**Guarded survey drone with landing radar**

**Who and why**
- Survey contractors and university labs order it from our catalogue. They need a multirotor that carries their instrument and lands accurately beside walls and people.
- It is a multirotor survey drone with propeller guards and a landing radar slung underneath.

**Goals**
- Carry a 2.75 kg customer load. Thrust at full load is at least 1.5 times the weight.
- Hover 18 minutes without the load and 12 with it, using 80% of the charge.
- With one motor stopped and no load, keep enough thrust to stay up.
- Touch down at 1 m/s, fully loaded, on level hard ground.
- A flat wall pressing on a guard with 40 N must not reach the blades.
- Aim the radar by hand from straight down to 35 degrees forward.
- Change batteries without tools.
- The crew can lock out the motors at the aircraft.

**Limits**
- At most 1.4 m across and 700 mm high, ready to fly.
- At most 8.4 kg with batteries, guards and radar, without the customer load.
- IP54 to IEC 60529.

**Must fit**
- Our 22.2 V, 12 Ah packs: 191 x 61 x 72 mm, 1.63 kg, length varying by 4 mm either way, with QS8 plugs.
- Radar module 72 x 54 x 11 mm, with its data card.
- Customer loads on four M4 screws, 110 x 132 mm apart, with room for 150 mm of height above the ground.

**Business**
- 150 a year. This is a premium product: performance comes before price, but tooling must earn its keep.
- We have machining, sheet metal, welding, printing and electronics assembly. Suppliers cover casting, moulding, extrusion, forming, foam, finishing and standard drive and radio units. Nobody here laminates composites.

The designer's answer:

**Six rotors inside 1.4 m**

I start with the weight. The two packs alone are 3.26 kg, and my tally of the whole aircraft comes to about 9.7 kg, not 8.4. I therefore size everything for 9.7 kg, and 12.45 kg with the load, which is 95 N and 122 N.

Four rotors of about 540 mm would fit the width and give plenty of disc area. But if one stops, the opposite one must stop too, and the last two lie on one line and can't hold the aircraft level across it. Eight rotors of 381 mm at the same spacing need about 1,490 mm over their guards. Eight smaller ones fit, but add two motors, arms and controllers. Six 381 mm propellers on a 396 mm radius measure 1,248 mm over the guards.

At 7,000 rpm a wide 15 x 5.5 blade gives 0.10 x 1.225 x 116.7² x 0.381⁴ = 35 N, for about 0.76 N m. Six give 210 N, or 1.7 times the loaded weight. With one rotor dead and its opposite shut down, four give 140 N against 95 N.

Hover takes 0.76 x 15.9 / 35 = 0.35 N m a motor, and 0.44 N m loaded. A direct-drive outrunner rated at 0.5 N m and 0.85 N m peak covers both without a gearbox. At 400 rpm/V it gives 0.024 N m an ampere, so full thrust draws 32 A from a 40 A controller. Two sealed 686 bearings carry the shaft. A collar under the lower one takes the thrust, and a wave spring preloads both with 15 N.

Yaw is weak on large slow rotors, so neighbouring motors lean 3 degrees opposite ways about their arms. The sideways thrust adds 35 x sin 3° x 0.396 = 0.73 N m, about as much again as the blade's drag torque. The price is tip clearance: 15 mm between upright discs, about 12 mm where two lean together.

**Arms and frame**

Each arm is a 35 x 0.8 mm 6061 tube. Full thrust acts 259 mm outside the clamp, so the stress is 35 x 259 / 718 = 13 MPa and the tip moves about 0.2 mm. Carbon tube of the same size would save roughly 25 g an arm, which doesn't recover 1.3 kg. I stay with aluminium, which we can saw, drill and rivet ourselves.

The frame is two 1.2 mm 7075 plates with 41 mm between them. One 2.4 mm plate weighs the same, but has only about a thousandth of the bending stiffness. Between the plates, moulded nylon halves grip each arm. Metal sleeves round the bolts take the preload, so the plastic can't creep the joint loose. An offset lock screw sets each arm's lean.

Volume decides the processes. Clamp halves run to 1,800 a year, guards to 900 and hull shells to 600, because I make the four shells alike. I plan moulds for those, in glass-filled plastic. Plates and brackets are laser cut, and motor parts are turned. The large covers are thermoformed, with 3 degrees of draft. Trays and small housings are printed in nylon.

A guard is a 2 mm dish with two spokes, a keel under each and a lip on its band. The band stands about 16 mm outside the blade tips and spans 174 degrees. At 122 degrees a flat wall from any side would already meet a band first, but about 160 mm would be open between neighbours, where a post, a branch or a hand could reach a blade. The longer bands leave 2 x (198 - 228 x sin 57°) = 14 mm: 9 where two guards lean together, and 19 where they lean apart. They add 160 g in all.

**Packs, load and radar**

One pack would hover for about 13 minutes, so there are two. Under the belly they would lower the payload frame by 72 mm. The downward camera's end is 194 mm above the ground, and would drop to 122 mm, short of the 150 mm needed. On the flanks the trays clear the blades by 31 mm, and the packs come out with the canopy on. Two buckled straps hold each one, and soft foam at the nose end takes packs from 186 to 196 mm.

The load hangs from a 1.5 mm 7075 deck, stiffened by two box rails and held by four posts that run straight up to arm-clamp bolts. The radar sits ahead of the load in a folded bracket. Friction washers and four screws hold its tilt, and a slot ends it at 0 and 40 degrees.

Four separate legs would need two more welded sockets. I use two, each a 28 x 0.8 mm 7075 tube splayed 25 degrees onto a 515 mm skid. I estimate 900 N on each skid at 1 m/s. The skid lies 164 mm outside the weld, so the weld sees 900 x 0.1636 = 147 N m, and 147,000 / 1,815 = 81 MPa. As-welded 6061 yields at roughly 105 MPa.

**Wiring, sealing and the order of work**

Each pack feeds the power board through a QS8 socket and a 100 A fuse. The sockets stand on the frame behind grommets, so the canopy carries no power lead. Phase leads run inside the arms in one length to plugs at the controllers. The flight controller and its steel plate weigh 75 g on four gel dampers of 0.75 N/mm: √(3,000 / 0.075) / 2π = 32 Hz, well below the 78 Hz of a hovering rotor. A latching button shuts off the motor signals, and pulling both battery plugs isolates the aircraft.

O-rings seal the arms, sealant the hull and foam the covers. The motors stay open for cooling, so their windings are potted, their bearings have rubber seals, and the lamp boxes below them have drain holes.

Electronics go on the lower plate first, then clamps, hull and upper plate. Finished arms slide in, lock and plug in. Belly box, legs, flight controller, canopy, trays, guards and payload frame follow, then propellers and packs. To change an arm, I take out the packs and take off the canopy, then the battery tray for a side arm, or the flight controller's bridge for any other. I then unplug the motor and any lamp, remove the lock screw, slacken the clamp and pull; the guard comes out with the arm, clear of its neighbours. The canopy's leads have slack loops, so it can be laid aside first.

**Against the brief**

The model that follows doesn't yet have the sealed radar case, the thicker leg flanges and the covers for the guards' gaps called for below, and can't be released without them.

- Load and thrust: 2.75 kg at 1.7 times the weight, met by calculation; thrust to be tested.
- Hover: six motors at 0.35 N m and 4,700 rpm need about 1,030 W. With 85% drive efficiency and the electronics that is about 56 A, so 19.2 Ah lasts 21 minutes, or about 14 loaded. To be tested.
- One motor stopped: met on thrust, 140 N against 95 N, with the four motors at 0.52 N m, just over their 0.5 N m rating; how long they can bear that must be tested. They can't turn the aircraft without tipping it, so it won't hold its heading: a landing mode that lets it turn has to be worked out and tested.
- Touchdown at 1 m/s: to be tested. I expect the leg's flange to start yielding beside the weld at about 1.1 m/s, so the flight controller is to slow every descent to 0.8 m/s by 3 m above the ground, which it reads from the laser rangefinder. A tenth in hand on an estimated load is too little: the 5 mm flange must be thickened before release.
- Wall at 40 N: to be tested; I estimate 50 N before contact. The 9 to 19 mm between neighbouring bands keeps out a post or a hand from the side, but a finger or a thin branch can still reach a blade about 40 mm further in. That hazard stays open: the gaps need a cover, such as a clip-on strip, which isn't in the model yet. The bands' ends overhang their spokes by about 110 mm, so their stiffness under a post or a hand has to be tested too.
- Radar tilt: met, 0 to 40 degrees against 0 to 35, by hand once a key has slackened the four screws. The 72 x 54 x 11 mm module and its card fit the bare cradle; fit and tilt must be shown afresh when the case is drawn.
- Batteries without tools, and their length range: met, with buckles and plugs worked by hand, and room for 186 to 196 mm against 187 to 195.
- Motor lockout: met by the button.
- Size: met, 1,248 mm across and 615 mm high, against 1,400 and 700.
- Mass: missed, about 9.7 kg against 8.4. Lighter plates can win back a little, but the guards and landing gear have little strength to spare. Thrust and hover are worked out at 9.7 kg, so I ask the buyer whether that weight, plus the radar's case, the thicker flanges and the gap covers, is acceptable.
- IP54: hull, canopy and belly box are designed for it and to be tested. Missed at the radar and its card, whose boards are bare: they need a sealed case that lets the radar's beam through and a cradle that holds it from outside. Not yet met at the open motors either, even with potted windings and sealed bearings. Heat, dust and splash tests must follow for both. The other units outside the covers have no stated rating, so they are to be tested too, and sealed or replaced where they fail.
- Load pattern and height: the pattern is met. A radar lead hangs lowest within it, about 155 mm up; the radar's case will shift that lead, so the 150 mm must be checked again with the case on. Just ahead of the pattern the leads drop below 150 mm at full tilt, so a long load must stop short of them. A load's bracket must straddle the camera.
- Price and tooling: not costed. Moulders' quotes must show whether the clamp, guard and hull moulds pay at these numbers.

Some parts can still be swapped: the six motor signal plugs, a motor's three phase plugs, and propellers of opposite hand. The motors' order and direction are therefore checked with the propellers off, and each propeller's hand as it goes on.

design.py (build123d, millimetres) builds the pieces and their assembly, and ends with product, the parts list, where each made piece names the folder of its shop programs. Its other words: bodies: what moves as one, the first standing still; joins: how the copies of a body hold; joints: a tree, each at 0 in the pose drawn; holds_by: the pair that keeps a setting, or hand, or load; stops: copies that meet at the end of a range; cables: drawn only; order: each copy with the way it comes from, and how far; show: about six seconds of the product at work; in_place: wound, tied or threaded where it sits; carries: the load of its use; yearly: how many are made in a year; spec: the ratings, loads, sizes and flows of such a product; drives: what moves each axis; tools: tool points with their payload; balances: it walks, flies, swims or balances. Part 1 of 4:

FILE: design.py
"""Six-rotor survey drone with propeller guards and an underslung landing radar. Nose toward +x, skids on z = 0."""
import functools
import math

from build123d import *


UP = (Align.CENTER, Align.CENTER, Align.MIN)
DOWN = (Align.CENTER, Align.CENTER, Align.MAX)
FLIP = Rot(180, 0, 0)
LEAD_IN = 0.4
M3_CLEAR, M4_CLEAR = 3.4, 4.5
CLINCH_HOLE = {3: 4.2, 4: 5.4}
INSERT_HOLE, TAPPING_PILOT, RIVET_NUT_D = 4.0, 2.4, 5
RIVET_HOLE = 3.3  # blind rivets 3.2 hold the bonded tube ends while they cure, and back the bond up

# Rotor layout
ARM_Z, MOTOR_R = 390, 396
ARM_ANGLES = [30 + 60 * k for k in range(6)]
CANT = 3  # neighbouring motors lean opposite ways about their arms, which strengthens yaw
PROP_D, PROP_PITCH, BLADE_CAMBER = 381, 140, 0.05

ARM_D, ARM_WALL, ARM_ROOT, ARM_TIP = 35, 0.8, 89, 351
ARM_LEAD_IN = (0.5, 1.5)  # depth and length of the chamfer that leads the root through its O-ring
PLUG_D, PLUG_BORE, PLUG_DEPTH, PLUG_FLOOR = 33.1, 30.4, 13, 1
PLUG_COLLAR, PLUG_CONE, STUB_D, STUB_END, STUB_FLAT = 3, 11, 16, 29, 4
PLUG_RIVET_X, PLUG_RIVETS = -6.5, (100, -100)  # degrees from the top: the plug goes in one way up only
PHASE_HOLE_D, PHASE_Z, LAMP_HOLE_D, LAMP_LEAD_Z, SLEEVING = 9, 9.5, 4, -11, 0.7  # lined with silicone tube
PHASE_WIRE, PHASE_PITCH, LAMP_WIRE, LAMP_WIRE_AT = 2.4, 2.45, 2.2, (4, -1)
BULLET_D, BULLET_L, BULLET_SLEEVE, BULLET_PITCH, BULLET_OUT = 3.5, 7, (4.6, 9), 6, 8  # 3.5 mm bullet plugs in each speed controller's top
BUNG_X, BUNG_T, BUNG_GRIP = 122, 3, 0.6
MOUNT_T, MOUNT_HALF, MOUNT_TANG, MOUNT_HOLE = 3, (16, 24), -33, 16.2
STUB_SCREWS = (-28.5, -20.5)  # from the motor axis
GUARD_SCREWS = [(sx * 11, sy * 19) for sx in (1, -1) for sy in (1, -1)]
MOTOR_Z = STUB_FLAT + MOUNT_T

# Root clamps
CLAMP_R, CLAMP_L, CLAMP_W, CLAMP_H = 112, 50, 54, 20.5
CLAMP_GAP, CLAMP_WALL, CLAMP_BOSS, CLAMP_RIB, DRAFT = 0.4, 1.8, 9.6, 1.6, 1
CLAMP_BOLTS = [(sx * 18, sy * 22) for sx in (1, -1) for sy in (1, -1)]
LIMITER_D, LIMITER_BORE, CLAMP_SQUEEZE = 6, 3.2, 0.16  # metal sleeves dowel the halves and take the bolts' preload, once the halves are squeezed this far onto the tube
CLAMP_PEGS, PEG_D, PEG_H, STOP_BORE = [(-18, 9), (-18, -9)], 3, 1, 32  # pegs place each half on its plate; the arm is pushed in against a lip
LOCK_HOLE = 3.2  # a screw through the upper plate enters the tube here, off centre by the motor's cant; with it out and the clamp slack, the arm pulls out

# Outrunner motor, z from the top of its mount
MOTOR_D, MOTOR_H, MOTOR_PCD = 55, 27, 25  # base: four M3 on a 25 mm circle
FOOT_D, FOOT_H, PILOT_D, PILOT_H = 34, 5, 16, 1.5
SEAT_D, TUBE_D, STACK_Z = 20, 16.95, (8, 18)
BEARING_BORE, BEARING_D, BEARING_W, SHOULDER_D = 6, 13, 5, 11.5  # bearing 686
BEARING_SEAT = BEARING_D + 0.02  # room for retaining compound
BEARING_Z, JOURNAL_D = (1, 13), 5.99  # the inner rings slide on the shaft
SPRING_FREE, SPRING_FITTED, SPRING_D = 3, 1.5, 8.4  # a wave spring of 10 N/mm preloads both bearings: 15 N, or 10 to 17 N at the worst tolerances
HUB_Z = BEARING_Z[1] + BEARING_W + SPRING_FITTED
STATOR_D, SLOTS, POLES, AIR_GAP = 47, 18, 24, 0.4
RING_BORE, RING_Z = 52.4, (7, 22)
BELL_Z, BELL_RIM, BELL_BOSS_D, BELL_HUB_D = 20.5, 23.5, 20, 8
VENT_D, VENT_R, VENTS = 11, 18, 8
SHAFT_HEAD_D, SHAFT_HEAD_H, PROP_PILOT_D, PROP_PILOT_H, PILOT_ROOT = 7, 1.5, 3.95, 5, 0.6
BELL_BORE = 5.98
COLLAR_D, COLLAR_H = 8, 1.5
PROP_SCREW_X, PROP_HUB_D, PROP_HUB_H, PROP_PLATE_T = 6, 22, 6, 2  # propeller seat: two M3, 12 apart, on a 4 mm pilot

# A smooth wall reaches the blades at about 50 N and 1.2 J, a drift of 0.5 m/s; the band bears 100 N over its spokes
GUARD_WALL, GUARD_R, GUARD_BAND_Z, GUARD_FLARE, GUARD_BEND = 2, 203, (28, 48), 30, 20
GUARD_SPAN, SPOKE_ANGLE, SPOKE_W, GUARD_DRAFT = 87, 58, 20, 0.6  # neighbouring bands end 9 to 19 mm apart
GUARD_KEEL, GUARD_LIP, HUB_WALL = (4.2, 11), (11, 4.4), 2.6  # width and depth of each; the wall round the lamp box's seat
LAMP_ARMS, NOSE_ARMS = (1, 2, 3, 4), (0, 5)  # the two nose arms carry no lamp
LAMP_BOX, LAMP_BOX_H, LAMP_WALL, LAMP_FLANGE, LAMP_Z, LAMP_D = 30, 26.5, 1.2, 2, -14.5, 12
LAMP_DRAIN = 5  # lets out the rain that comes through the open motor

PLATE_T = 1.2
BRIDGE_T, BRIDGE_PLAN = 1.5, [(36, 17, 5), (74, 28, 5), (60, 53, 5), (19, 31, 10)]  # one quarter
FLOOR_Z, DECK_Z = ARM_Z - CLAMP_H, ARM_Z + CLAMP_H  # inner faces of the two plates
BELLY_TOP, DECK_TOP = FLOOR_Z - PLATE_T, DECK_Z + PLATE_T
HULL_PLAN = [(220, 42, 45), (189, 83, 60), (120, 119, 60), (52, 126, 20), (40, 155, 14)]  # x, y, radius of one quarter
WINGS, WING_NOTCH = (140, 338), (104, 34)  # of the upper plate, under the batteries
HULL_WALL, HULL_CHINE, HULL_LIP, HULL_SEAM, HULL_BOSS = 1.8, 5, 7, 0.05, (8, 8)
SEALANT_BED, SEAM_REBATE, SEAM_SCREW = (4, 0.3), (1, 0.4), (27, 145)  # rebates for sealant in the lip and at the shells' ends; screws beside that joint
HULL_CLEAR = 3.8  # the plates' holes for the hull screws take up 0.8 either way between a moulded shell's inserts
INSERT_DEPTH, BREATHER_AT, BREATHER_D = 6.4, (108, 0), 4  # blind insert holes; the barometer breathes through a membrane
COLLAR_BORE, COLLAR_WALL = 35.4, 2.3
RING_CORD, RING_GROOVE, RING_SETBACK = 1.5, (37.4, 2.1), 4.5  # O-ring 35 x 1.5, squeezed 20%; its groove's diameter and width
COLLAR_SPAN = {30: (168, 210), 90: (148, 166)}

# Canopy and belly box: thermoformed
FORM_WALL, FORM_DRAFT, FORM_SKIRT = 1.2, 3, 11
GASKET_T, GASKET_SQUEEZE, GASKET_W = 5, 1.6, 8
CANOPY_Z, CANOPY_TOP = DECK_TOP + GASKET_T - GASKET_SQUEEZE, 527
ROOF_R, ROOF_HALF, ROOF_CORNER, ROOF_EDGE = 320, (107, 104), 12, 4
DOME_ROWS = [(400, 219, 106), (414, 214, 106), (430, 206, 105), (449, 194, 103), (465, 179, 99), (481, 159, 92), (492, 139, 84), (499, 120, 75), (504, 96, 62)]  # z, half length, half width
DOME_FULLNESS, DOME_FACET = 2.8, 201
SEAL_T, SEAL_FITTED, HULL_SCREW_OUT = 1, 0.8, 8  # rubber washers
FOOT_T, FOOT_W, FOOT_LEG, FOOT_HOLE, CANOPY_FOOT_X = 1.2, 14, 12, 8, 80
FOOT_SCREW_Z, FOOT_TIP = {"Flank foot": 27, "Cover foot": 9.5}, 4.5  # on the flanks a key passes over the battery trays
CANOPY_FEET = [(s * CANOPY_FOOT_X, side * ROOF_HALF[1], side * 90) for side in (1, -1) for s in (1, -1)] + [(DOME_FACET, 0, 0), (-DOME_FACET, 0, 180)]  # x, y, outward
ANTENNA_AT, ANTENNA_Z, ANTENNA_D, ANTENNA_L, SMA_D = (94, 91), 503, 11, 109, 6.35  # SMA: 1/4-36 in a 6.5 hole
SMA_L, SMA_NUT = 11, 2
CAP_SIZE, CAP_Z, CAP_H, CAP_SCREWS, CAP_LEAD_D = 50, 528, 17, [(19, 19), (-19, -19)], 6.5
CAP_GASKET_T, CAP_GASKET_FITTED = 1.5, 1
SOUNDER_AT, SOUNDER_WAY, SOUNDER_D, SOUNDER_SEAT = (132, -70, 477), (-57, 41), 32, -2  # azimuth, elevation
BUTTON_AT, BUTTON_D, PANEL_D = (164, 0, 484), 12, 22
SOCKET_AT, SOCKET_PAD, SOCKET_HOLE = (-121, 101, 437), (44, 460), 30
SOCKET_BODY, SOCKET_MOUTH, SOCKET_PITCH = (26.6, 13.5, 16), (23, 10, 11), 13  # takes a QS8 plug
SOCKET_FLANGE, SOCKET_SCREW, SOCKET_TAIL, SOCKET_SETBACK = 2.5, 11, (21, 8, 6), 19  # it stands on the frame, behind a grommet in the canopy
STAND_T, STAND_W, STAND_FOOT, STAND_SCREWS = 2, 30, 14, [(9.5, 7), (9.5, -7)]

# Batteries
BATTERY, BATTERY_Y, BATTERY_Z, BATTERY_PANEL = (191, 61, 72), 141, 422, (-62, 86)
PAD_T, TRAY_FLOOR, TRAY_WALL, TRAY_SIDE, TRAY_STOP = 1.5, 1.6, 1.4, 14, (122, 38)
TRAY_LIP, TRAY_RAMP = 12, 5  # the rear wall, and the lead-in on top of it
END_PAD, END_PAD_FITTED = (40, 24, 20), 14  # soft foam in the nose: the tray takes packs 186 to 196 long
TRAY_FEET = [(sx * 62, sy * 8) for sx in (1, -1) for sy in (1, -1)]
STRAP_X, STRAP_W, STRAP_T = 32, 22, 1.2

SKID_D, SKID_WALL, SKID_L, SKID_Y, SKID_CAP, CAP_GRIP = 25, 0.8, 509, 280, 3, 0.25
LEG_D, LEG_WALL, LEG_SPLAY, LEG_S = 28, 0.8, 25, (20, 350)
SLEEVE_D, SLEEVE_WALL, SLEEVE_S, SLEEVE_SLIT = 32, 3, 280, (2, 24)
SLEEVE_BORE = LEG_D + 0.1  # bored up to a shoulder that stands on the leg; the full wall stays at the weld
FLANGE_T, FLANGE_W, FLANGE_Y = 5, 56, (87, 140)
FLANGE_S = (BELLY_TOP - FLANGE_T - SKID_D / 2) / math.cos(math.radians(LEG_SPLAY))
LEG_BOLT_S, TEE_RIVET_S = 337, 36
PINCH_OD, PINCH_H, PINCH_LUG, PINCH_SCREW_X = 38, 12, (29, 16), -23
TEE_D, TEE_S, TEE_BORE, TEE_SCREW_X = 26.4, (5, 42), (22.5, 20), 7.5
TEE_SEAT = (26.5, 24)  # the leg's end is reamed for the tee: diameter, depth
CORE_D, CORE_WALL, CORE_L, CORE_SPIGOT = 23.2, 2.5, 28, 22  # the skid's halves are bonded on its spigots, against its collar
CORE_ACCESS, CORE_SEAT = 7.5, 10.1  # the tee's screws go in through the sole, and sit that far above the axis
MARKER_D, MARKER_Y = 22, 17
CLIP_S, CLIP_H, WHIP_Y, WHIP_D, WHIP_L = 22, 8, -18, 4, 76
COAX_D, COAX_AT, TIE_S = 1.4, (8, -13), (90, 230)  # the whip's lead, tied to the leg
WIRE_AT, WIRE_TIE_S = (14.9, 8), (303, 319)  # the receiver's second aerial, tied to the near leg's sleeve

# Belly box and payload frame
BELLY, BELLY_Z, BELLY_CORNER, BELLY_FOOT_X = (178, 172), 304, 11, 29
BELLY_RIM = BELLY_TOP - GASKET_T + GASKET_SQUEEZE
BELLY_FEET = [(s * BELLY_FOOT_X, side * BELLY[1] / 2, side * 90) for side in (1, -1) for s in (1, -1)]
GROMMETS = {"harness": (-40, 323), "data": (-20, 319)}  # y, z in the rear wall
FLOOR_GROMMETS = {"radar": (71, 40), "feed": (71, 18)}
COOLER, COOLER_T, COOLER_LAP = (124, 150), 1, 7  # an aluminium plate closes a window in the floor, and sheds the navigation computer's heat
PORT_AT = (-45, 319)  # sealed service port in the far wall
GROMMET_HOLE, GROMMET_WAY_R, SMALL_GROMMET_HOLE, POST_GROMMET_HOLE = 14, 3.1, 8, 10
OUTER_CABLE, GROMMET_GRIP = 4, 0.88  # a grommet's bore is 0.88 of the cable or post that it seals and grips
TAIL_GROMMETS, LEG_GROMMETS = [(-186, -30), (-115, -17)], {90: (20, 335), -90: (-52, 352)}
RAIL, RAIL_L, RAIL_WALL, RAIL_Y, RAIL_Z = (20, 30), 292, 1, 90, 243
RAIL_VENTS, RAIL_VENT_W = ((45, 123), (13, 20)), 3
END_BAR_T, END_PLUG, RAIL_SCREWS = 4, 16, (-137, -80, 80, 137)
BUNDLE_Y, BUNDLE_Z, BUNDLE_WINDOW = -24, 13, (26, 16)  # the computer's leads and their plugs pass the end bar here
BUNDLE_AT, BUNDLE_DROOP, BUNDLE_PITCH, BUNDLE_L = (-RAIL_L / 2 - END_BAR_T, -68, 285), 22, 4.4, 106  # the four tail leads, tied over the end bar
PAYLOAD_DECK, PAYLOAD_DECK_T, POST_D = (290, 200), 1.5, 7
PAYLOAD_MOUNT = (55, 66)  # an underslung load hangs on four M4, 110 x 132, beside the posts
CAMERA_X, WHIP_AT = -17, (-96, 266)
RADAR_AT, RADAR_TILT, RADAR_RANGE = (114, 0, 194), 25, (0, 40)
BRACKET_T, BRACKET_X, BRACKET_Y, LOCK_R, WASHER_T, WAVE_T = 2, (-20, 26), 36, 16, 0.8, 0.5
BRACKET_SCREWS = [(x, s * 20) for x in (-12, 18) for s in (1, -1)]
CRADLE_L, CRADLE_Z, CRADLE_EAR, CRADLE_TOP = 72, -12, 10, 23
CRADLE_Y = BRACKET_Y - BRACKET_T - WASHER_T
RADAR_SCREWS = [(x, s * 21) for x in (-30, 15) for s in (1, -1)]

# Boards and bought modules
BOARD_T = 1.6
POWER_D, POWER_HOLE, POWER_POST_R, POWER_STANDOFF = 106, 16, 44, 8
POWER_Z = BELLY_TOP + POWER_STANDOFF
ESC_PAD_R, ESC_PAD_Y, BATTERY_PAD_X, BATTERY_PAD_Y = 47, 3.5, -41, (4.2, 12.6)
ESC_PAD_HOLE, BATTERY_PAD_HOLE = 2.5, 4.4
OUTLET_AT, SENSE_AT, OUTLET_H, PLUG_H = (-16, -24), (-16, 24), 11, 3.6  # JST VH and JST GH sockets
FC_SIZE, FC_POSTS, DAMPER_H = (68, 60), [(sx * 29, sy * 25) for sx in (1, -1) for sy in (1, -1)], 10
INERTIA_T, FC_WASHER_T = 1.5, 0.5  # with a steel plate under it the board weighs 75 g: 32 Hz on its gel dampers, against 75 Hz and more from the rotors
INERTIA_Z = DECK_TOP + BRIDGE_T + DAMPER_H
FC_Z, FC_CORNER = INERTIA_Z + INERTIA_T + FC_WASHER_T, 3
FC_PLUGS = {
    "radio": (30, 14.6), "flow": (30, 3.6), "button": (30, -6.2), "sounder": (30, -14.8), "sense": (-30, 10), "supply": (-30, 0), "range": (-30, -10),
    "motor 1": (20, 26), "satellite": (10, 26), "motor 2": (0, 26), "receiver": (-10, 26), "motor 3": (-20, 26),
    "motor 4": (-20, -26), "motor 5": (0, -26), "computer": (10, -26), "motor 6": (20, -26),
}
LUG_T, ESC_R = 2, 69
MODULES = {  # body length, width, height; distance of its two screws from the middle
    "Speed controller": (50, 24, 11, 30), "Radio": (46, 34, 14, 28), "Regulator": (44, 30, 13, 27), "Receiver": (40, 24, 10, 25),
    "Companion computer": (90, 60, 24, 50), "Payload computer": (96, 64, 22, 53), "Rangefinder": (26, 30, 18, 18), "Flow camera": (24, 26, 5, 17),
    "Pack fuse": (48, 22, 20, 28),
}
RADIO_X, REGULATOR_X, FLOW_X, COMPUTER_X, PAYLOAD_COMPUTER_X, RECEIVER_AT = 150, -150, 188, -25, -74, (30, 36)
RANGEFINDER_AT = (-185, 38)  # across the tail from the harness, so that its beam is clear
FUSE_AT, FUSE_TURN, FUSE_STUD = (-158, 42), 165, 15  # MIDI fuse: studs 30 apart
COMPUTER_PORTS = [(BUNDLE_Y + dy, z) for z in (6.5, 15.5) for dy in (-6.5, 6.5)]  # y, z in the radar computer's rear face
PLUG_NOSE, RADAR_PLUG_L = (8, 4, 7), 18
SENSOR_LEAD_D, SENSOR_Z = 12, BELLY_TOP - SEAL_FITTED  # washers under the sensors' lugs set the squeeze of their seals


def polar(r, degrees):
    return r * math.cos(math.radians(degrees)), r * math.sin(math.radians(degrees))


def turned(point, degrees):
    c, s = polar(1, degrees)
    return point[0] * c - point[1] * s, point[0] * s + point[1] * c


def corners(x, y):
    return [(x, y), (-x, y), (-x, -y), (x, -y)]


def mirrored(quarter, rear=None):
    """A whole outline, anticlockwise, from its quarter in +x, +y, and the rear one if that differs."""
    half = quarter + [(-x, y, r) for x, y, r in (rear or quarter)[::-1]]
    return half + [(x, -y, r) for x, y, r in half[::-1]]


def outline(points, plane=Plane.XY):
    """A face through corners (x, y) or (x, y, radius)."""
    with BuildSketch() as sketch:
        Polygon(*[p[:2] for p in points], align=None)
        for x, y, radius in (p for p in points if len(p) > 2):
            fillet(sketch.vertices().sort_by_distance((x, y, 0))[0], radius)
    face = sketch.face()
    return plane * (face if face.normal_at().Z > 0 else -face)


def half_section(points):
    """Half a section (radius, z), to be revolved about z."""
    return outline(points, Plane.XZ)


def inset(face, by):
    return Face(face.outer_wire().offset_2d(-by))


def bolts_of(angle):
    """The four bolts of the root clamp of one arm; the outer two first."""
    return [turned((CLAMP_R + x, y), angle) for x, y in CLAMP_BOLTS]


def lugs_of(module, place):
    reach = MODULES[module][3]
    return [place * Pos(s * reach, 0, 0) for s in (1, -1)]


POWER_POSTS = [polar(POWER_POST_R, 120 * k) for k in range(3)]
ESC_PADS = [turned((ESC_PAD_R, side * ESC_PAD_Y), a) for a in ARM_ANGLES for side in (1, -1)]  # plus, minus
BATTERY_PADS = [(BATTERY_PAD_X, side * y) for side in (1, -1) for y in BATTERY_PAD_Y]
LEG_BOLTS = bolts_of(90) + bolts_of(270)
POST_BOLTS = corners(*bolts_of(30)[2])
CLAMP_NUTS = [p for a in (30, 150, 210, 330) for p in bolts_of(a) if min(math.dist(p, q) for q in POST_BOLTS) > 1]
FORM_LEAN = math.tan(math.radians(FORM_DRAFT))
HEEL_IN = FORM_WALL - (GASKET_T - GASKET_SQUEEZE) * FORM_LEAN  # from a cover's rim to the heel of its foot
HULL_SCREWS, CANOPY_SCREWS, BELLY_SCREWS = ([(x + polar(out, a)[0], y + polar(out, a)[1]) for x, y, a in feet] for feet, out in (
    (CANOPY_FEET, HULL_SCREW_OUT), (CANOPY_FEET, -HEEL_IN - FOOT_HOLE), (BELLY_FEET, -HEEL_IN - FOOT_HOLE)))
HULL_SCREWS += corners(*SEAM_SCREW)
TRAY_SCREWS = [(x, s * BATTERY_Y + y) for s in (1, -1) for x, y in TRAY_FEET]
BRIDGE_SCREWS = corners(66, 33) + corners(58, 45)
CANTS = [CANT if k % 2 else -CANT for k in range(6)]
LOCK_SCREWS = [turned((CLAMP_R, -polar((ARM_D - ARM_WALL) / 2, cant)[1]), a) for a, cant in zip(ARM_ANGLES, CANTS)]
PEG_HOLES = [turned((CLAMP_R + x, y), a) for a in ARM_ANGLES for x, y in CLAMP_PEGS]
SENSOR_LEADS = [RANGEFINDER_AT, (FLOW_X, 0)]
PLUG_HOLES = [Pos(SOCKET_AT[0], s * SOCKET_AT[1], CANOPY_Z) * Rot(s * FORM_DRAFT, 0, 0) * Pos(0, 0, SOCKET_AT[2] - CANOPY_Z) * Rot(-s * 90, 0, 0) for s in (1, -1)]  # z outward
SOCKETS = [place * Pos(0, 0, -SOCKET_SETBACK) for place in PLUG_HOLES]
STAND_BACK = (SOCKETS[0] * Pos(0, 0, -STAND_T)).position
STAND_RISE = (STAND_BACK.Z - DECK_TOP) / math.cos(math.radians(FORM_DRAFT))
STANDS = [Pos(STAND_BACK.X, s * (STAND_BACK.Y + polar(STAND_RISE, FORM_DRAFT)[1]), DECK_TOP) * Rot(0, 0, s * 90) for s in (1, -1)]
STAND_HOLES = [tuple((stand * Pos(x, y)).position)[:2] for stand in STANDS for x, y in STAND_SCREWS]
GROMMET_WAYS = [polar(GROMMET_WAY_R, a) for a in (210, 330, 90)]
ACROSS = Rot(0, 0, 90)
FUSES = [Pos(FUSE_AT[0], s * FUSE_AT[1], DECK_TOP) * Rot(0, 0, s * FUSE_TURN) for s in (1, -1)]
ESC_PLACES = [Rot(0, 0, a) * Pos(ESC_R, 0, FLOOR_Z) * ACROSS for a in ARM_ANGLES]
ON_FLOOR = {"Speed controller": ESC_PLACES, "Radio": [Pos(RADIO_X, 0, FLOOR_Z) * ACROSS], "Regulator": [Pos(REGULATOR_X, 0, FLOOR_Z)]}  # on heat paste: the plate is their heat sink
ON_DECK = {"Pack fuse": FUSES}  # beside the sockets, so that the unfused leads pass no edge
UNDER_FLOOR = {name: [Pos(x, y, SENSOR_Z) * ACROSS * FLIP] for name, (x, y) in zip(("Rangefinder", "Flow camera"), SENSOR_LEADS)}
COOLER_Z = BELLY_Z + FORM_WALL
IN_BELLY = {"Companion computer": [Pos(COMPUTER_X, 0, COOLER_Z + COOLER_T) * ACROSS], "Receiver": [Pos(*RECEIVER_AT, COOLER_Z + COOLER_T) * ACROSS]}
ON_PAYLOAD = {"Payload computer": [Pos(PAYLOAD_COMPUTER_X, 0, RAIL_Z) * ACROSS]}


def lug_places(group):
    return [lug for module, places in group.items() for place in places for lug in lugs_of(module, place)]


def lug_holes(group):
    return [(p.position.X, p.position.Y) for p in lug_places(group)]


# ---------------------------------------------------------------- centre frame
FLOOR_WINDOW = [(*polar(37, a), 8) for a in ARM_ANGLES]  # opens into the belly box
DECK_OPENING = [(184, 8, 20), (190, 52, 8), (132, 80, 8), (134, 32, 10), (104, 17, 12), (72, 28, 20), (56, 23, 3), (44, 44, 3), (56, 50, 12), (60, 86, 10)]  # one quarter; the power board lifts out through it
TAIL_OPENING = [(184, 24, 8), (128, 24, 20)] + DECK_OPENING[4:]  # narrower behind, where the fuses stand


def make_lower_plate():
    with BuildPart() as plate:
        with BuildSketch():
            add(inset(outline(mirrored(HULL_PLAN)), HULL_CHINE))
            add(outline(FLOOR_WINDOW), mode=Mode.SUBTRACT)
            with Locations(*CLAMP_NUTS, *BELLY_SCREWS, *POWER_POSTS, *lug_holes(ON_FLOOR), *lug_holes(UNDER_FLOOR)):
                Circle(CLINCH_HOLE[3] / 2, mode=Mode.SUBTRACT)
            with Locations(*LEG_BOLTS, *POST_BOLTS):
                Circle(M3_CLEAR / 2, mode=Mode.SUBTRACT)
            with Locations(*HULL_SCREWS):
                Circle(HULL_CLEAR / 2, mode=Mode.SUBTRACT)
            with Locations(*PEG_HOLES):
                Circle(PEG_D / 2 + 0.1, mode=Mode.SUBTRACT)
            with Locations(*SENSOR_LEADS):
                Circle(SENSOR_LEAD_D / 2, mode=Mode.SUBTRACT)
            with Locations(BREATHER_AT):
                Circle(BREATHER_D / 2, mode=Mode.SUBTRACT)
            with Locations(*TAIL_GROMMETS):
                Circle(SMALL_GROMMET_HOLE / 2, mode=Mode.SUBTRACT)
        extrude(amount=PLATE_T)
    return plate.part


def make_upper_plate():
    with BuildPart() as plate:
        with BuildSketch() as plan:
            add(inset(outline(mirrored(HULL_PLAN)), HULL_CHINE))
            RectangleRounded(*WINGS, 10)
            fillet([v for v in plan.vertices() if abs(abs(v.X) - WINGS[0] / 2) < 0.01 and abs(v.Y) < BATTERY_Y], 6)
            with Locations((0, WINGS[1] / 2), (0, -WINGS[1] / 2)):
                RectangleRounded(*WING_NOTCH, 12, mode=Mode.SUBTRACT)
            add(outline(mirrored(DECK_OPENING, TAIL_OPENING)), mode=Mode.SUBTRACT)
            with Locations(*PEG_HOLES):
                Circle(PEG_D / 2 + 0.1, mode=Mode.SUBTRACT)
            with Locations(*TRAY_SCREWS, *BRIDGE_SCREWS, *CANOPY_SCREWS, *LOCK_SCREWS, *STAND_HOLES, *lug_holes(ON_DECK)):
                Circle(CLINCH_HOLE[3] / 2, mode=Mode.SUBTRACT)
            with Locations(*LEG_BOLTS, *POST_BOLTS, *CLAMP_NUTS):
                Circle(M3_CLEAR / 2, mode=Mode.SUBTRACT)
            with Locations(*HULL_SCREWS):
                Circle(HULL_CLEAR / 2, mode=Mode.SUBTRACT)
        extrude(amount=PLATE_T)
    return plate.part


def make_bridge():
    """Ties the upper plate together over the power board, and carries the flight controller."""
    with BuildPart() as bridge:
        with BuildSketch():
            add(outline(mirrored(BRIDGE_PLAN)))
            with Locations(*BRIDGE_SCREWS):
                Circle(M3_CLEAR / 2, mode=Mode.SUBTRACT)
            with Locations(*FC_POSTS):
                Circle(CLINCH_HOLE[3] / 2, mode=Mode.SUBTRACT)
        extrude(amount=BRIDGE_T)
    return bridge.part


COLLARS = [(Rot(0, 0, s * a) * Plane.YZ.offset(start).location, end - start) for a, (start, end) in COLLAR_SPAN.items() for s in (1, -1)]


@functools.cache
def hull_body(wall=0):
    """The upper half of the hull, or the room in it, open through the lip. z = 0 on the arms' plane."""
    plan = outline(mirrored(HULL_PLAN))
    with BuildPart() as body:
        extrude(inset(plan, wall) if wall else plan, CLAMP_H - wall, dir=(0, 0, 1), taper=DRAFT)
        fillet(body.edges().group_by(Axis.Z)[-1], HULL_CHINE - wall)
        if wall:
            extrude(inset(plan, HULL_CHINE + HULL_LIP), CLAMP_H, dir=(0, 0, 1))
    return body.part


def make_hull_shell():
    """A quarter of the hull's wall, with half a collar for each of the two arms at its end and a quarter for each side arm; four alike close the frame between its plates."""
    bosses = [(x, y, CLAMP_H) for x, y in HULL_SCREWS if x > 0]
    lean = math.tan(math.radians(DRAFT))
    with BuildPart() as shell:
        add(hull_body())
        for place, length in COLLARS:
            r, bore = COLLAR_BORE / 2 + COLLAR_WALL, COLLAR_BORE / 2
            with BuildPart(mode=Mode.PRIVATE) as collar:
                revolve(half_section([(0, -0.5), (bore, 0), (r, 0.1), (r, length - 2), (bore + 0.6, length), (0, length + 0.5)]), Axis.Z)
            with Locations(place):
                add(collar.part)
                with Locations((0, 0, -8)):
                    Cylinder(bore, length + 10, align=UP, mode=Mode.SUBTRACT)
                with Locations((0, 0, length - RING_SETBACK)):
                    Cylinder(RING_GROOVE[0] / 2, RING_GROOVE[1], mode=Mode.SUBTRACT)
        add(hull_body(HULL_WALL), mode=Mode.SUBTRACT)
        extrude(Pos(0, 0, CLAMP_H) * inset(outline(mirrored(HULL_PLAN)), HULL_CHINE + HULL_LIP - SEALANT_BED[0]), SEALANT_BED[1], dir=(0, 0, -1), mode=Mode.SUBTRACT)
        with Locations(*bosses):  # for threaded inserts
            Cone(HULL_BOSS[0] / 2 - HULL_BOSS[1] * lean, HULL_BOSS[0] / 2, HULL_BOSS[1], align=DOWN)
            Cylinder(INSERT_HOLE / 2, INSERT_DEPTH, align=DOWN, mode=Mode.SUBTRACT)
        add(Box(2 * SEAM_REBATE[1], MOTOR_R, 3 * CLAMP_H, mode=Mode.PRIVATE) - hull_body(SEAM_REBATE[0]), mode=Mode.SUBTRACT)
        split(bisect_by=Plane.XY.offset(HULL_SEAM))
        split(bisect_by=Plane.YZ.offset(HULL_SEAM))
    return shell.part


def make_root_clamp():
    """Half a clamp; z = 0 on the tube's axis. Four bolts through both plates draw two halves onto the arm."""
    rise = CLAMP_H - CLAMP_GAP
    shrink = rise * math.tan(math.radians(DRAFT))
    split_face = Plane.XY.offset(CLAMP_GAP)
    with BuildPart() as envelope:
        with BuildSketch(split_face):
            Rectangle(CLAMP_L, CLAMP_W)
        extrude(amount=rise, taper=DRAFT)
    with BuildPart() as clamp:
        Cylinder(ARM_D / 2 + CLAMP_WALL, CLAMP_L + 2, rotation=(0, 90, 0))
        with Locations((0, 0, CLAMP_GAP)):
            Box(CLAMP_L + 2, CLAMP_W + 2, CLAMP_WALL, align=UP)
        add(envelope.part, mode=Mode.INTERSECT)
        with BuildSketch(split_face):
            with Locations(*[(x, 0) for x, y in CLAMP_BOLTS if y > 0]):
                Rectangle(CLAMP_RIB + shrink, 2 * CLAMP_BOLTS[0][1])
        extrude(amount=rise, taper=DRAFT / 2)
        with Locations(*[(x, y, CLAMP_GAP) for x, y in CLAMP_BOLTS]):
            Cone(CLAMP_BOSS / 2, CLAMP_BOSS / 2 - shrink, rise, align=UP)
        with Locations(*[(x, y, CLAMP_H) for x, y in CLAMP_PEGS]):
            Cone(PEG_D / 2 + 0.4, PEG_D / 2 + 0.3, 6, align=DOWN)
            Cone(PEG_D / 2, PEG_D / 2 - 0.2, PEG_H, align=UP)
        with Locations((0, 0, CLAMP_H)):  # the lock screw passes on either side of the middle
            Cylinder(LOCK_HOLE / 2 + 1.2, 5, align=DOWN, mode=Mode.SUBTRACT)
        add(clamp_bores(), mode=Mode.SUBTRACT)
    return clamp.part


def clamp_bores():
    """The arm's seat with its stop, and the four sleeves' holes."""
    rise, stop = CLAMP_H - CLAMP_GAP, ARM_ROOT - CLAMP_R
    with BuildPart() as bores:
        revolve(outline([(-2 * CLAMP_L, 0), (-2 * CLAMP_L, STOP_BORE / 2), (stop, STOP_BORE / 2), (stop, ARM_D / 2), (2 * CLAMP_L, ARM_D / 2), (2 * CLAMP_L, 0)]), Axis.X)
        with Locations(*[(x, y, CLAMP_GAP) for x, y in CLAMP_BOLTS]):
            Cone(LIMITER_D / 2 + 0.24, LIMITER_D / 2 + 0.04, rise, align=UP)
    return bores.part


LIMITER_L = 2 * CLAMP_H - CLAMP_SQUEEZE


def make_clamp_sleeve():
    with BuildPart() as sleeve:
        Cylinder(LIMITER_D / 2, LIMITER_L, align=UP)
        chamfer(sleeve.edges().filter_by(GeomType.CIRCLE), LEAD_IN / 2)
        Hole(LIMITER_BORE / 2)
    return sleeve.part


# ---------------------------------------------------------------- arms
ARM_RIVETS = [Pos(PLUG_RIVET_X, 0, 0) * Rot(a, 0, 0) for a in PLUG_RIVETS]  # from the tube's end, z outward


def make_arm():
    """x from the drone's centre."""
    with BuildPart() as arm:
        with BuildSketch(Plane.YZ.offset(ARM_ROOT)):
            Circle(ARM_D / 2)
            Circle(ARM_D / 2 - ARM_WALL, mode=Mode.SUBTRACT)
        extrude(amount=ARM_TIP - ARM_ROOT)
        root = arm.faces().sort_by(Axis.X)[0]
        chamfer(root.outer_wire().edges(), *ARM_LEAD_IN, reference=root)
        with Locations((CLAMP_R, 0, 0)):
            Cylinder(LOCK_HOLE / 2, ARM_D, align=UP, mode=Mode.SUBTRACT)
        with Locations(*[Pos(ARM_TIP, 0, 0) * rivet for rivet in ARM_RIVETS]):
            Cylinder(RIVET_HOLE / 2, ARM_D, align=UP, mode=Mode.SUBTRACT)
    return arm.part


def make_arm_bung(lamp_lead=True):
    """Shuts the tube round its leads against spray; y is up."""
    with BuildPart() as bung:
        with BuildSketch():
            Circle(ARM_D / 2 - ARM_WALL + BUNG_GRIP)
            with Locations((0, PHASE_Z)):
                SlotCenterToCenter(2 * PHASE_PITCH, PHASE_WIRE, mode=Mode.SUBTRACT)
            if lamp_lead:
                with Locations(LAMP_WIRE_AT):
                    Circle(LAMP_WIRE / 2, mode=Mode.SUBTRACT)
        extrude(amount=BUNG_T)
    return bung.part


def make_nose_bung():
    return make_arm_bung(lamp_lead=False)


PLUG_SCREWS_X = [MOTOR_R - ARM_TIP + x for x in STUB_SCREWS]


def make_arm_plug():
    """x = 0 at the end of the tube."""
    r, c = PLUG_D / 2, LEAD_IN
    with BuildPart() as plug:
        revolve(outline([(PLUG_FLOOR, 0), (PLUG_FLOOR, PLUG_BORE / 2), (-PLUG_DEPTH, PLUG_BORE / 2), (-PLUG_DEPTH, r - c), (c - PLUG_DEPTH, r), (0, r), (0, ARM_D / 2),
                         (PLUG_COLLAR, ARM_D / 2), (PLUG_CONE, STUB_D / 2), (STUB_END - 1, STUB_D / 2), (STUB_END, STUB_D / 2 - 1), (STUB_END, 0)]), Axis.X)
        with Locations((PLUG_CONE + 0.5, 0, STUB_FLAT)):
            Box(STUB_END, ARM_D, STUB_D, align=(Align.MIN, Align.CENTER, Align.MIN), mode=Mode.SUBTRACT)
        for d, z in ((PHASE_HOLE_D, PHASE_Z), (LAMP_HOLE_D, LAMP_LEAD_Z)):
            with Locations(Plane.YZ * Pos(0, z)):
                Cylinder(d / 2, PLUG_CONE + 2, align=UP, mode=Mode.SUBTRACT)
        with Locations(*[(x, 0) for x in PLUG_SCREWS_X]):
            Cylinder(1.5, 2 * STUB_D, mode=Mode.SUBTRACT)
        with Locations(*ARM_RIVETS):
            Cylinder(RIVET_HOLE / 2, ARM_D, align=UP, mode=Mode.SUBTRACT)
    return plug.part


MOTOR_SCREWS = [polar(MOTOR_PCD / 2, 45 + 90 * k) for k in range(4)]
COUNTERSINK = 6.8


def make_motor_mount():
    """Its top is z = 0, the motor's axis x = y = 0."""
    x, y = MOUNT_HALF
    side = [(x, y, 5), (-x, y, 5), (-x, 13, 3), (MOUNT_TANG, 8, 3)]
    with BuildPart() as mount:
        with BuildSketch():
            add(outline(side + [(a, -b, r) for a, b, r in side[::-1]]))
            Circle(MOUNT_HOLE / 2, mode=Mode.SUBTRACT)
            with Locations(*MOTOR_SCREWS):
                Circle(M3_CLEAR / 2, mode=Mode.SUBTRACT)
            with Locations(*GUARD_SCREWS):
                Circle(1.5, mode=Mode.SUBTRACT)
        extrude(amount=-MOUNT_T)
        with Locations(*[(at, 0) for at in STUB_SCREWS]):
            CounterSinkHole(M3_CLEAR / 2, COUNTERSINK / 2, counter_sink_angle=90)
    return mount.part


def guard_dish(below):
    """Radius and height along the guard's dish, that far below its upper face: flat, a bend, then the flare."""
    slope, flat = math.tan(math.radians(GUARD_FLARE)), -MOUNT_T - below
    radius_at = lambda z: GUARD_R + below / math.cos(math.radians(GUARD_FLARE)) + (z - GUARD_BAND_Z[0]) * slope
    return [(0, flat), (radius_at(flat), flat, GUARD_BEND + below), (radius_at(GUARD_BAND_Z[1]), GUARD_BAND_Z[1])]


GUARD_RIM = guard_dish(GUARD_WALL)[-1][0] + GUARD_LIP[0]


def guard_spokes(width, low):
    """The hub and two spokes of that width as an upright prism, with draft."""
    x, y = MOUNT_HALF[0], MOUNT_HALF[1] + HUB_WALL
    with BuildPart() as prism:
        with BuildSketch(Plane.XY.offset(low)) as plan:
            add(outline([(x + HUB_WALL, y), (-x, y, 3), (-x, -y, 3), (x + HUB_WALL, -y)]))
            for side in (1, -1):
                Rectangle(1.2 * GUARD_R, width, align=(Align.MIN, Align.CENTER), rotation=side * SPOKE_ANGLE)
            fillet([v for v in plan.vertices() if 0 < v.X < x + HUB_WALL + 1], width / 3)
            with Locations((-5, 0)):
                RectangleRounded(37, 27, 3, mode=Mode.SUBTRACT)
        extrude(amount=GUARD_BAND_Z[1] - low + 1, taper=-GUARD_DRAFT)
    return prism.part


def guard_blank():
    """All that lies over the guard's underside, up to its rim."""
    (x, y), (low, top), far = MOUNT_HALF, GUARD_BAND_Z, 1.2 * GUARD_R
    under, lip_z = -MOUNT_T - GUARD_WALL, top - GUARD_LIP[1]
    lip = [(GUARD_RIM - 0.1, lip_z, 1), (GUARD_RIM, top), (0, top)]
    lip_root = GUARD_RIM - GUARD_LIP[0] - GUARD_LIP[1] * math.tan(math.radians(GUARD_FLARE))
    with BuildPart() as keels:
        add(guard_spokes(GUARD_KEEL[0], under - GUARD_KEEL[1] - 1))
        revolve(half_section(guard_dish(GUARD_WALL + GUARD_KEEL[1])[:2] + [(lip_root + GUARD_LIP[0] / 2, lip_z)] + lip), Axis.Z, mode=Mode.INTERSECT)
        with BuildSketch(Pos(-x, 0, under)):  # seat of the lamp box
            RectangleRounded(4 * x, 2 * y, 4)
        extrude(amount=-2 * GUARD_KEEL[1], taper=-DRAFT, mode=Mode.SUBTRACT)
        with Locations(Plane.YZ * Pos(0, under + LAMP_Z)):
            Cylinder(LAMP_D / 2 + 2, 2 * x, align=UP, mode=Mode.SUBTRACT)
    with BuildPart() as blank:
        add(guard_spokes(SPOKE_W, under - 1))
        band = [(0, 0), polar(far, -GUARD_SPAN), (2 * far, -far), (2 * far, far), polar(far, GUARD_SPAN)]
        extrude(outline(band, Plane.XY.offset(low)), top - low + 1, dir=(0, 0, 1), taper=-DRAFT)
        revolve(half_section(guard_dish(GUARD_WALL)[:2] + [(lip_root, lip_z)] + lip), Axis.Z, mode=Mode.INTERSECT)
        add(keels.part)
    return blank.part


def make_guard():
    """Two spokes and a flared band. z = 0 on top of the motor mount."""
    with BuildPart() as guard:
        add(guard_blank())
        revolve(half_section(guard_dish(0) + [(0, GUARD_BAND_Z[1])]), Axis.Z, mode=Mode.SUBTRACT)
        with Locations(*GUARD_SCREWS):
            Hole(M3_CLEAR / 2)
    return guard.part


def make_lamp_box():
    """Hangs under the guard's hub; z = 0 at its flange."""
    with BuildPart() as box:
        with BuildSketch():
            RectangleRounded(LAMP_BOX, LAMP_BOX, 4)
        extrude(amount=-LAMP_BOX_H)
        fillet(box.edges().group_by(Axis.Z)[0], 2)
        with BuildSketch():
            RectangleRounded(LAMP_BOX + 1, 2 * MOUNT_HALF[1] - 1, 4.5)
            with Locations(*GUARD_SCREWS):
                Circle(M3_CLEAR / 2, mode=Mode.SUBTRACT)
        extrude(amount=-LAMP_FLANGE)
        with BuildSketch():
            RectangleRounded(LAMP_BOX - 2 * LAMP_WALL, LAMP_BOX - 2 * LAMP_WALL, 4 - LAMP_WALL)
        extrude(amount=LAMP_WALL - LAMP_BOX_H, mode=Mode.SUBTRACT)
        with Locations(Plane.YZ * Pos(0, LAMP_Z)):
            Cylinder(LAMP_D / 2 + 0.1, LAMP_BOX, align=UP, mode=Mode.SUBTRACT)
        with Locations(Plane.YZ * Pos(0, LAMP_LEAD_Z - MOTOR_Z + MOUNT_T + GUARD_WALL)):  # the lamp's lead
            Cylinder(LAMP_HOLE_D / 2, LAMP_BOX, align=DOWN, mode=Mode.SUBTRACT)
        Hole(LAMP_DRAIN / 2)
    return box.part


# ---------------------------------------------------------------- motor
def make_motor_base():
    c, top, bore = LEAD_IN, STACK_Z[1], BEARING_SEAT / 2
    with BuildPart() as base:
        revolve(half_section([
            (bore + c, -PILOT_H), (PILOT_D / 2 - c, -PILOT_H), (PILOT_D / 2, c - PILOT_H), (PILOT_D / 2, 0), (FOOT_D / 2, 0), (FOOT_D / 2, FOOT_H - c), (FOOT_D / 2 - c, FOOT_H),
            (SEAT_D / 2, FOOT_H), (SEAT_D / 2, STACK_Z[0]), (TUBE_D / 2, STACK_Z[0]), (TUBE_D / 2, top - c), (TUBE_D / 2 - c, top), (bore + c, top), (bore, top - c),
            (bore, BEARING_Z[1]), (SHOULDER_D / 2, BEARING_Z[1]), (SHOULDER_D / 2, BEARING_Z[0] + BEARING_W), (bore, BEARING_Z[0] + BEARING_W), (bore, c - PILOT_H)]), Axis.Z)
        with Locations(*MOTOR_SCREWS):
            Cylinder(1.5, FOOT_H, align=UP, mode=Mode.SUBTRACT)
    return base.part


def make_bell():
    c, spigot = LEAD_IN, RING_BORE / 2 - 0.025
    with BuildPart() as bell:
        revolve(half_section([
            (BELL_BORE / 2, HUB_Z), (BELL_HUB_D / 2, HUB_Z), (BELL_HUB_D / 2, BELL_Z), (spigot - c, BELL_Z), (spigot, BELL_Z + c), (spigot, RING_Z[1]), (MOTOR_D / 2, RING_Z[1]),
            (MOTOR_D / 2, BELL_RIM - c), (MOTOR_D / 2 - c, BELL_RIM), (BELL_BOSS_D / 2 + MOTOR_H - BELL_RIM, BELL_RIM), (BELL_BOSS_D / 2, MOTOR_H),
            (SHAFT_HEAD_D / 2 + 0.05, MOTOR_H), (SHAFT_HEAD_D / 2 + 0.05, MOTOR_H - SHAFT_HEAD_H), (BELL_BORE / 2, MOTOR_H - SHAFT_HEAD_H)]), Axis.Z)
        with PolarLocations(VENT_R, VENTS, 180 / VENTS):
            Hole(VENT_D / 2)
        with Locations((PROP_SCREW_X, 0), (-PROP_SCREW_X, 0)):
            Hole(1.5)
    return bell.part


SHAFT_TAP, SHAFT_DRILL = 7.5, 10


def make_motor_shaft():
    r, c, under, top = BEARING_BORE / 2, 0.3, MOTOR_H - SHAFT_HEAD_H, MOTOR_H + PROP_PILOT_H
    end, journal = BEARING_Z[0] + 0.5, JOURNAL_D / 2
    with BuildPart() as shaft:
        revolve(half_section([
            (0, end + SHAFT_DRILL + 0.75), (1.25, end + SHAFT_DRILL), (1.25, end + SHAFT_TAP), (1.5, end + SHAFT_TAP), (1.5, end), (journal - c, end), (journal, end + c), (journal, HUB_Z), (r, HUB_Z),
            (r, under), (SHAFT_HEAD_D / 2, under), (SHAFT_HEAD_D / 2, MOTOR_H), (PROP_PILOT_D / 2, MOTOR_H, PILOT_ROOT), (PROP_PILOT_D / 2, top - c), (PROP_PILOT_D / 2 - c, top), (0, top)]), Axis.Z)
    return shaft.part


def make_shaft_collar():
    """Screwed to the shaft's end; it carries the thrust into the lower bearing. z = 0 on the bearing."""
    with BuildPart() as collar:
        Cylinder(COLLAR_D / 2, COLLAR_H, align=DOWN)
        Cylinder(BEARING_BORE / 2 - 0.05, 0.5, align=UP)
        Hole(1.6)
    return collar.part


def make_propeller_plate():
    with BuildPart() as plate:
        with BuildSketch():
            Circle(PROP_HUB_D / 2)
            with Locations((PROP_SCREW_X, 0), (-PROP_SCREW_X, 0)):
                Circle(1.6, mode=Mode.SUBTRACT)
        extrude(amount=PROP_PLATE_T)
    return plate.part


def make_stator():
    low, high = STACK_Z
    with BuildPart() as stator:
        with BuildSketch(Plane.XY.offset(low)):
            Circle(STATOR_D / 2)
            Circle(STATOR_D / 2 - 1.2, mode=Mode.SUBTRACT)
            with PolarLocations(STATOR_D / 2, SLOTS, 180 / SLOTS):
                Rectangle(4, 1.6, mode=Mode.SUBTRACT)
            with PolarLocations(17, SLOTS):
                Rectangle(11.4, 2.4)
            Circle(12)
            Circle(TUBE_D / 2 + 0.025, mode=Mode.SUBTRACT)
        extrude(amount=high - low)
        with BuildSketch(Plane.XY.offset(low - 2)):
            with PolarLocations(0, SLOTS):
                Polygon((13, -1.9), (21.5, -3.2), (21.5, 3.2), (13, 1.9), align=None)
        extrude(amount=high - low + 3.6)
        with Locations((-21, 0, 1)):  # where the three phase leads leave the winding
            Box(5, 9, 5.5, align=UP)
    return stator.part


def make_magnet_ring():
    with BuildPart() as ring:
        with BuildSketch(Plane.XY.offset(RING_Z[0])):
            Circle(MOTOR_D / 2)
            Circle(RING_BORE / 2, mode=Mode.SUBTRACT)
        extrude(amount=RING_Z[1] - RING_Z[0])
        with BuildSketch(Plane.XY.offset(STACK_Z[0])):
            with PolarLocations(STATOR_D / 2 + AIR_GAP, POLES):
                Rectangle(2.6, 5, align=(Align.MIN, Align.CENTER))
        extrude(amount=STACK_Z[1] - STACK_Z[0])
    return ring.part


BLADE_ROWS = [(7, 13), (20, 20), (42, 35), (68, 44), (100, 44), (135, 38), (165, 29), (182, 19), (PROP_D / 2 - 0.2, 6)]  # radius, chord


@functools.cache
def blade():
    """A twisted blade along +x that lifts when it turns anticlockwise."""
    with BuildPart() as lofted:
        for r, chord in BLADE_ROWS:
            twist = math.degrees(math.atan(PROP_PITCH / (2 * math.pi * max(r, 55)))) * min(r / 42, 1)
            thick = max(0.07 * chord, 0.8, 4.2 - r / 14)
            with BuildSketch(Plane.YZ.offset(r) * Pos(0, PROP_HUB_H / 2 + 4 * (r / (PROP_D / 2)) ** 2) * Rot(0, 0, twist)):
                with BuildLine():
                    tail, nose = (-0.55 * chord, -0.3 * thick), (0.45 * chord, -0.3 * thick)
                    ThreePointArc(nose, (0, BLADE_CAMBER * chord + 0.2 * thick), tail)
                    ThreePointArc(tail, (0, BLADE_CAMBER * chord - 0.8 * thick), nose)
                make_face()
        loft()
    return lofted.part

def make_propeller_ccw():
    with BuildPart() as propeller:
        Cylinder(PROP_HUB_D / 2, PROP_HUB_H, align=UP)
        with PolarLocations(0, 2):
            add(blade())
        Hole(2)
        Cone(2 + PILOT_ROOT, 2, PILOT_ROOT, align=UP, mode=Mode.SUBTRACT)
        with Locations((PROP_SCREW_X, 0), (-PROP_SCREW_X, 0)):
            Hole(1.6)
    return propeller.part


def make_propeller_cw():
    return mirror(make_propeller_ccw(), Plane.XZ)


# ---------------------------------------------------------------- canopy; z as in the aircraft
SOUNDER_PLACE = Pos(*SOUNDER_AT) * Rot(0, 0, SOUNDER_WAY[0]) * Rot(0, 90 - SOUNDER_WAY[1], 0) * Pos(0, 0, SOUNDER_SEAT)
ANTENNAS = [Pos(x, y, ANTENNA_Z) for x, y in corners(*ANTENNA_AT)]


def foot_place(x, y, outward, plate_z):
    """The heel of a foot, on its plate and against the wall that it holds; x points inward."""
    return Pos(x, y, plate_z) * Rot(0, 0, outward + 180) * (Location() if plate_z > ARM_Z else FLIP) * Pos(HEEL_IN, 0, 0)


def upright(height, lean=FORM_DRAFT):
    """A place on the back of an angle's upright, that far from its heel; z points through the sheet."""
    return Rot(0, lean, 0) * Pos(0, 0, height) * Rot(0, 90, 0)


FEET = [foot_place(*foot, DECK_TOP) for foot in CANOPY_FEET] + [foot_place(*foot, BELLY_TOP) for foot in BELLY_FEET]
FOOT_KINDS = ["Flank foot" if y else "Cover foot" for x, y, outward in CANOPY_FEET] + ["Cover foot"] * len(BELLY_FEET)
FOOT_WALLS = [foot * upright(FOOT_SCREW_Z[kind]) for foot, kind in zip(FEET, FOOT_KINDS)]
COVER_SCREWS = [wall * Pos(0, 0, -FORM_WALL) * FLIP for wall in FOOT_WALLS]  # on the covers' outer faces, z outward
CANOPY_HOLES = [  # place on the outer face, diameter
    (SOUNDER_PLACE, PANEL_D + 0.5), *((place, SOCKET_HOLE) for place in PLUG_HOLES), (Pos(*BUTTON_AT), BUTTON_D + 0.5), *((place, 6.5) for place in ANTENNAS),
    (Pos(0, 0, CAP_Z), CAP_LEAD_D), *((Pos(x, y, CAP_Z), M3_CLEAR) for x, y in CAP_SCREWS), *((place, M3_CLEAR) for place in COVER_SCREWS[:len(CANOPY_FEET)])]


def dome_plan(z, length, width):
    """A full oval at that height."""
    power = 2 / DOME_FULLNESS
    shape = lambda v: math.copysign(abs(v) ** power, v) if abs(v) > 1e-9 else 0
    angles = [a + 90 * q for q in range(4) for a in (0, 6, 20, 45, 70, 84)]
    points = [(-length * shape(polar(1, a)[0]), -width * shape(polar(1, a)[1]), z) for a in angles]
    spacing, quarter = [0, 0.7, 1.6, 3, 4.7, 6], 7.1
    return Face(Wire([Edge.make_spline(points, periodic=True, parameters=[s + quarter * q for q in range(4) for s in spacing] + [4 * quarter])]))


def drafted_block(x, half_length, half_width, corner, top, wall, edge=0):
    """A block with the forming draft, whose sizes hold at the canopy's rim."""
    grow = FORM_SKIRT * FORM_LEAN - wall
    with BuildPart() as block:
        with BuildSketch(Pos(x, 0, CANOPY_Z - FORM_SKIRT)):
            RectangleRounded(2 * (half_length + grow), 2 * (half_width + grow), corner + grow)
        extrude(amount=top - wall - CANOPY_Z + FORM_SKIRT, taper=FORM_DRAFT)
        if edge:
            fillet(block.edges().group_by(Axis.Z)[-1], edge - wall)
    return block.part


def pad(radius, height, wall):
    """A round pad that hangs from z = 0, with a soft edge."""
    with BuildPart() as cone:
        revolve(half_section([(0, -height), (radius - wall + 0.12 * (height - wall), -height), (radius - wall, -wall, 2 - wall), (0, -wall)]), Axis.Z)
    return cone.part


@functools.cache
def canopy_body(wall=0):
    """The canopy's outside, or with a wall the tool that it is drawn over: a dome, and a raised roof that carries the antennas."""
    rows = []
    for k, (z, length, width) in enumerate(DOME_ROWS):
        a, b = DOME_ROWS[max(k - 1, 0)], DOME_ROWS[min(k + 1, len(DOME_ROWS) - 1)]
        lean = [math.hypot(1, (b[i] - a[i]) / (b[0] - a[0])) for i in (1, 2)]
        rows.append(dome_plan(z, length - wall * lean[0], width - wall * lean[1]))
    with BuildPart() as roof:
        add(drafted_block(0, *ROOF_HALF, ROOF_CORNER, CANOPY_TOP + 5, wall))
        with Locations((0, 0, CANOPY_TOP - ROOF_R)):
            Sphere(ROOF_R - wall, rotation=(90, 0, -90), mode=Mode.INTERSECT)
        fillet(roof.faces().filter_by(GeomType.SPHERE)[0].edges(), ROOF_EDGE - wall)
    with BuildPart() as body:
        loft(rows)
        add(drafted_block(0, DOME_FACET, ROOF_HALF[1] - 0.6, 6, CANOPY_TOP, wall), mode=Mode.INTERSECT)
        with Locations(SOUNDER_PLACE * Pos(0, 0, -wall)):
            Box(90, 90, 10, align=UP, mode=Mode.SUBTRACT)
        add(roof.part)
        add(drafted_block(SOCKET_AT[0], SOCKET_PAD[0] / 2, SOCKET_AT[1], 5, SOCKET_PAD[1], wall, 3))
        with Locations(*ANTENNAS):
            add(pad(7.4, 12, wall))
        with Locations(BUTTON_AT):
            add(pad(11, 24, wall))
        with BuildSketch(Plane.XY.offset(CAP_Z - 8)):
            RectangleRounded(CAP_SIZE + 7 - 2 * wall, CAP_SIZE + 7 - 2 * wall, 9.5 - wall)
        extrude(amount=8 - wall, taper=10)
        fillet(body.faces().sort_by(Axis.Z)[-1].edges(), 1.8 - wall)
    return body.part


def make_canopy():
    with BuildPart() as canopy:
        add(canopy_body())
        add(canopy_body(FORM_WALL), mode=Mode.SUBTRACT)
        split(bisect_by=Plane.XY.offset(CANOPY_Z))
        for place, d in CANOPY_HOLES:
            with Locations(place):
                Cylinder(d / 2, 4 * FORM_WALL, mode=Mode.SUBTRACT)
    return canopy.part


def angle_section(t, foot, tip, lean):
    """A sheet bent once, with its heel on the y axis: a foot along x, and an upright that leans over it."""
    inner_corner = (t / math.cos(math.radians(lean)) + t * math.tan(math.radians(lean)), t, t)
    return outline([(0, 0, 2 * t), (foot, 0), (foot, t), inner_corner, turned((t, tip), -lean), turned((0, tip), -lean)], Plane.XZ)


def make_cover_foot(kind="Cover foot"):
    """An angle on a plate, to which the canopy or the belly box is screwed from outside."""
    with BuildPart() as foot:
        extrude(angle_section(FOOT_T, FOOT_LEG, FOOT_SCREW_Z[kind] + FOOT_TIP, FORM_DRAFT), FOOT_W / 2, both=True)
        for place, d in ((Pos(FOOT_HOLE, 0, 0), M3_CLEAR), (upright(FOOT_SCREW_Z[kind]), CLINCH_HOLE[3])):
            with Locations(place):
                Cylinder(d / 2, 4 * FOOT_T, mode=Mode.SUBTRACT)
    return foot.part


def make_flank_foot():
    return make_cover_foot("Flank foot")


STAND_TIP, STAND_WINDOW = STAND_RISE + SOCKET_SCREW + 5, (SOCKET_TAIL[1] + 1, SOCKET_TAIL[0] + 1, 3)


def make_socket_stand():
    """An angle on the upper plate, which takes the push and pull of a battery plug."""
    with BuildPart() as stand:
        extrude(angle_section(STAND_T, STAND_FOOT, STAND_TIP, -FORM_DRAFT), STAND_W / 2, both=True)
        with Locations(*STAND_SCREWS):
            Hole(M3_CLEAR / 2)
        with BuildSketch(upright(STAND_RISE, -FORM_DRAFT)):
            RectangleRounded(*STAND_WINDOW)
            with Locations((SOCKET_SCREW, 0), (-SOCKET_SCREW, 0)):
                Circle(CLINCH_HOLE[3] / 2)
        extrude(amount=STAND_T + 1, both=True, mode=Mode.SUBTRACT)
    return stand.part


def gasket(outer, inner, feet):
    """A foam ring, cut back round the cover's feet."""
    with BuildPart() as ring:
        with BuildSketch():
            add(outer)
            add(inner, mode=Mode.SUBTRACT)
            for x, y, outward in feet:
                with Locations(Pos(x, y) * Rot(0, 0, outward) * Pos(-FORM_WALL - FOOT_LEG / 2, 0)):
                    RectangleRounded(FOOT_LEG, FOOT_W + 2, 0.6, mode=Mode.SUBTRACT)
        extrude(amount=GASKET_T)
    return ring.part


def make_canopy_gasket():
    end, side, pad_end = DOME_FACET + 3, ROOF_HALF[1] + 2.5, SOCKET_AT[0] - SOCKET_PAD[0] / 2 - 2
    half = [(end, 55, 12), (187, 75, 40), (160, 89, 80), (112, side, 20), (pad_end, side - 2, 6), (pad_end - 4, 94, 6), (-160, 89, 60), (-187, 75, 40), (-end, 55, 12)]
    nose, pad_inside = [(end - GASKET_W, 51, 10), (182, 68, 40), (157, 81, 80)], -pad_end - GASKET_W + 1
    inner = mirrored(nose + [(105, 98, 20)], nose + [(pad_inside, 87, 3), (pad_inside, 97, 1)])
    return gasket(outline(half + [(x, -y, r) for x, y, r in half[::-1]]), outline(inner), CANOPY_FEET)


def make_belly_gasket():
    ring = lambda out: outline([(x, y, BELLY_CORNER + out) for x, y in corners(BELLY[0] / 2 + out, BELLY[1] / 2 + out)])
    with BuildSketch() as outer:
        add(ring(0.8))
        with Locations(*CLAMP_NUTS):
            Circle(3.3, mode=Mode.SUBTRACT)
    return gasket(outer.face(), ring(-GASKET_W), BELLY_FEET)


def make_cap_gasket():
    with BuildPart() as ring:
        with BuildSketch():
            RectangleRounded(CAP_SIZE + 1, CAP_SIZE + 1, 6.5)
            RectangleRounded(CAP_SIZE - 5, CAP_SIZE - 5, 3.5, mode=Mode.SUBTRACT)
        extrude(amount=CAP_GASKET_T)
    return ring.part


def make_satellite_cap():
    with BuildPart() as cap:
        with BuildSketch(Plane.XY.offset(CAP_GASKET_FITTED)):
            RectangleRounded(CAP_SIZE, CAP_SIZE, 6)
        extrude(amount=CAP_H - CAP_GASKET_FITTED)
        fillet(cap.edges().group_by(Axis.Z)[-1], 3)
        with BuildSketch():
            RectangleRounded(CAP_SIZE - 4, CAP_SIZE - 4, 4)
            with Locations(*CAP_SCREWS):
                Circle(4, mode=Mode.SUBTRACT)
        extrude(amount=CAP_H - 2, mode=Mode.SUBTRACT)
        with Locations(*CAP_SCREWS):  # the bosses seat on the canopy and set the gasket's squeeze
            Cylinder(3, CAP_GASKET_FITTED, align=UP)
            Cylinder(TAPPING_PILOT / 2, 10, align=UP, mode=Mode.SUBTRACT)
        with BuildSketch(Plane.XZ.offset(CAP_SIZE / 2), Plane.XZ.offset(-CAP_SIZE / 2).reverse()):  # finger grooves
            with Locations((0, CAP_H / 2)):
                SlotOverall(32, 3)
        extrude(amount=0.8, both=True, mode=Mode.SUBTRACT)
        with Locations(Plane.YZ.offset(CAP_SIZE / 2) * Pos(0, 6.5)):  # blind recess
            Cylinder(4, 2, mode=Mode.SUBTRACT)
    return cap.part


# ---------------------------------------------------------------- batteries; z = 0 under the pack
TRAY_Z = -PAD_T - TRAY_FLOOR
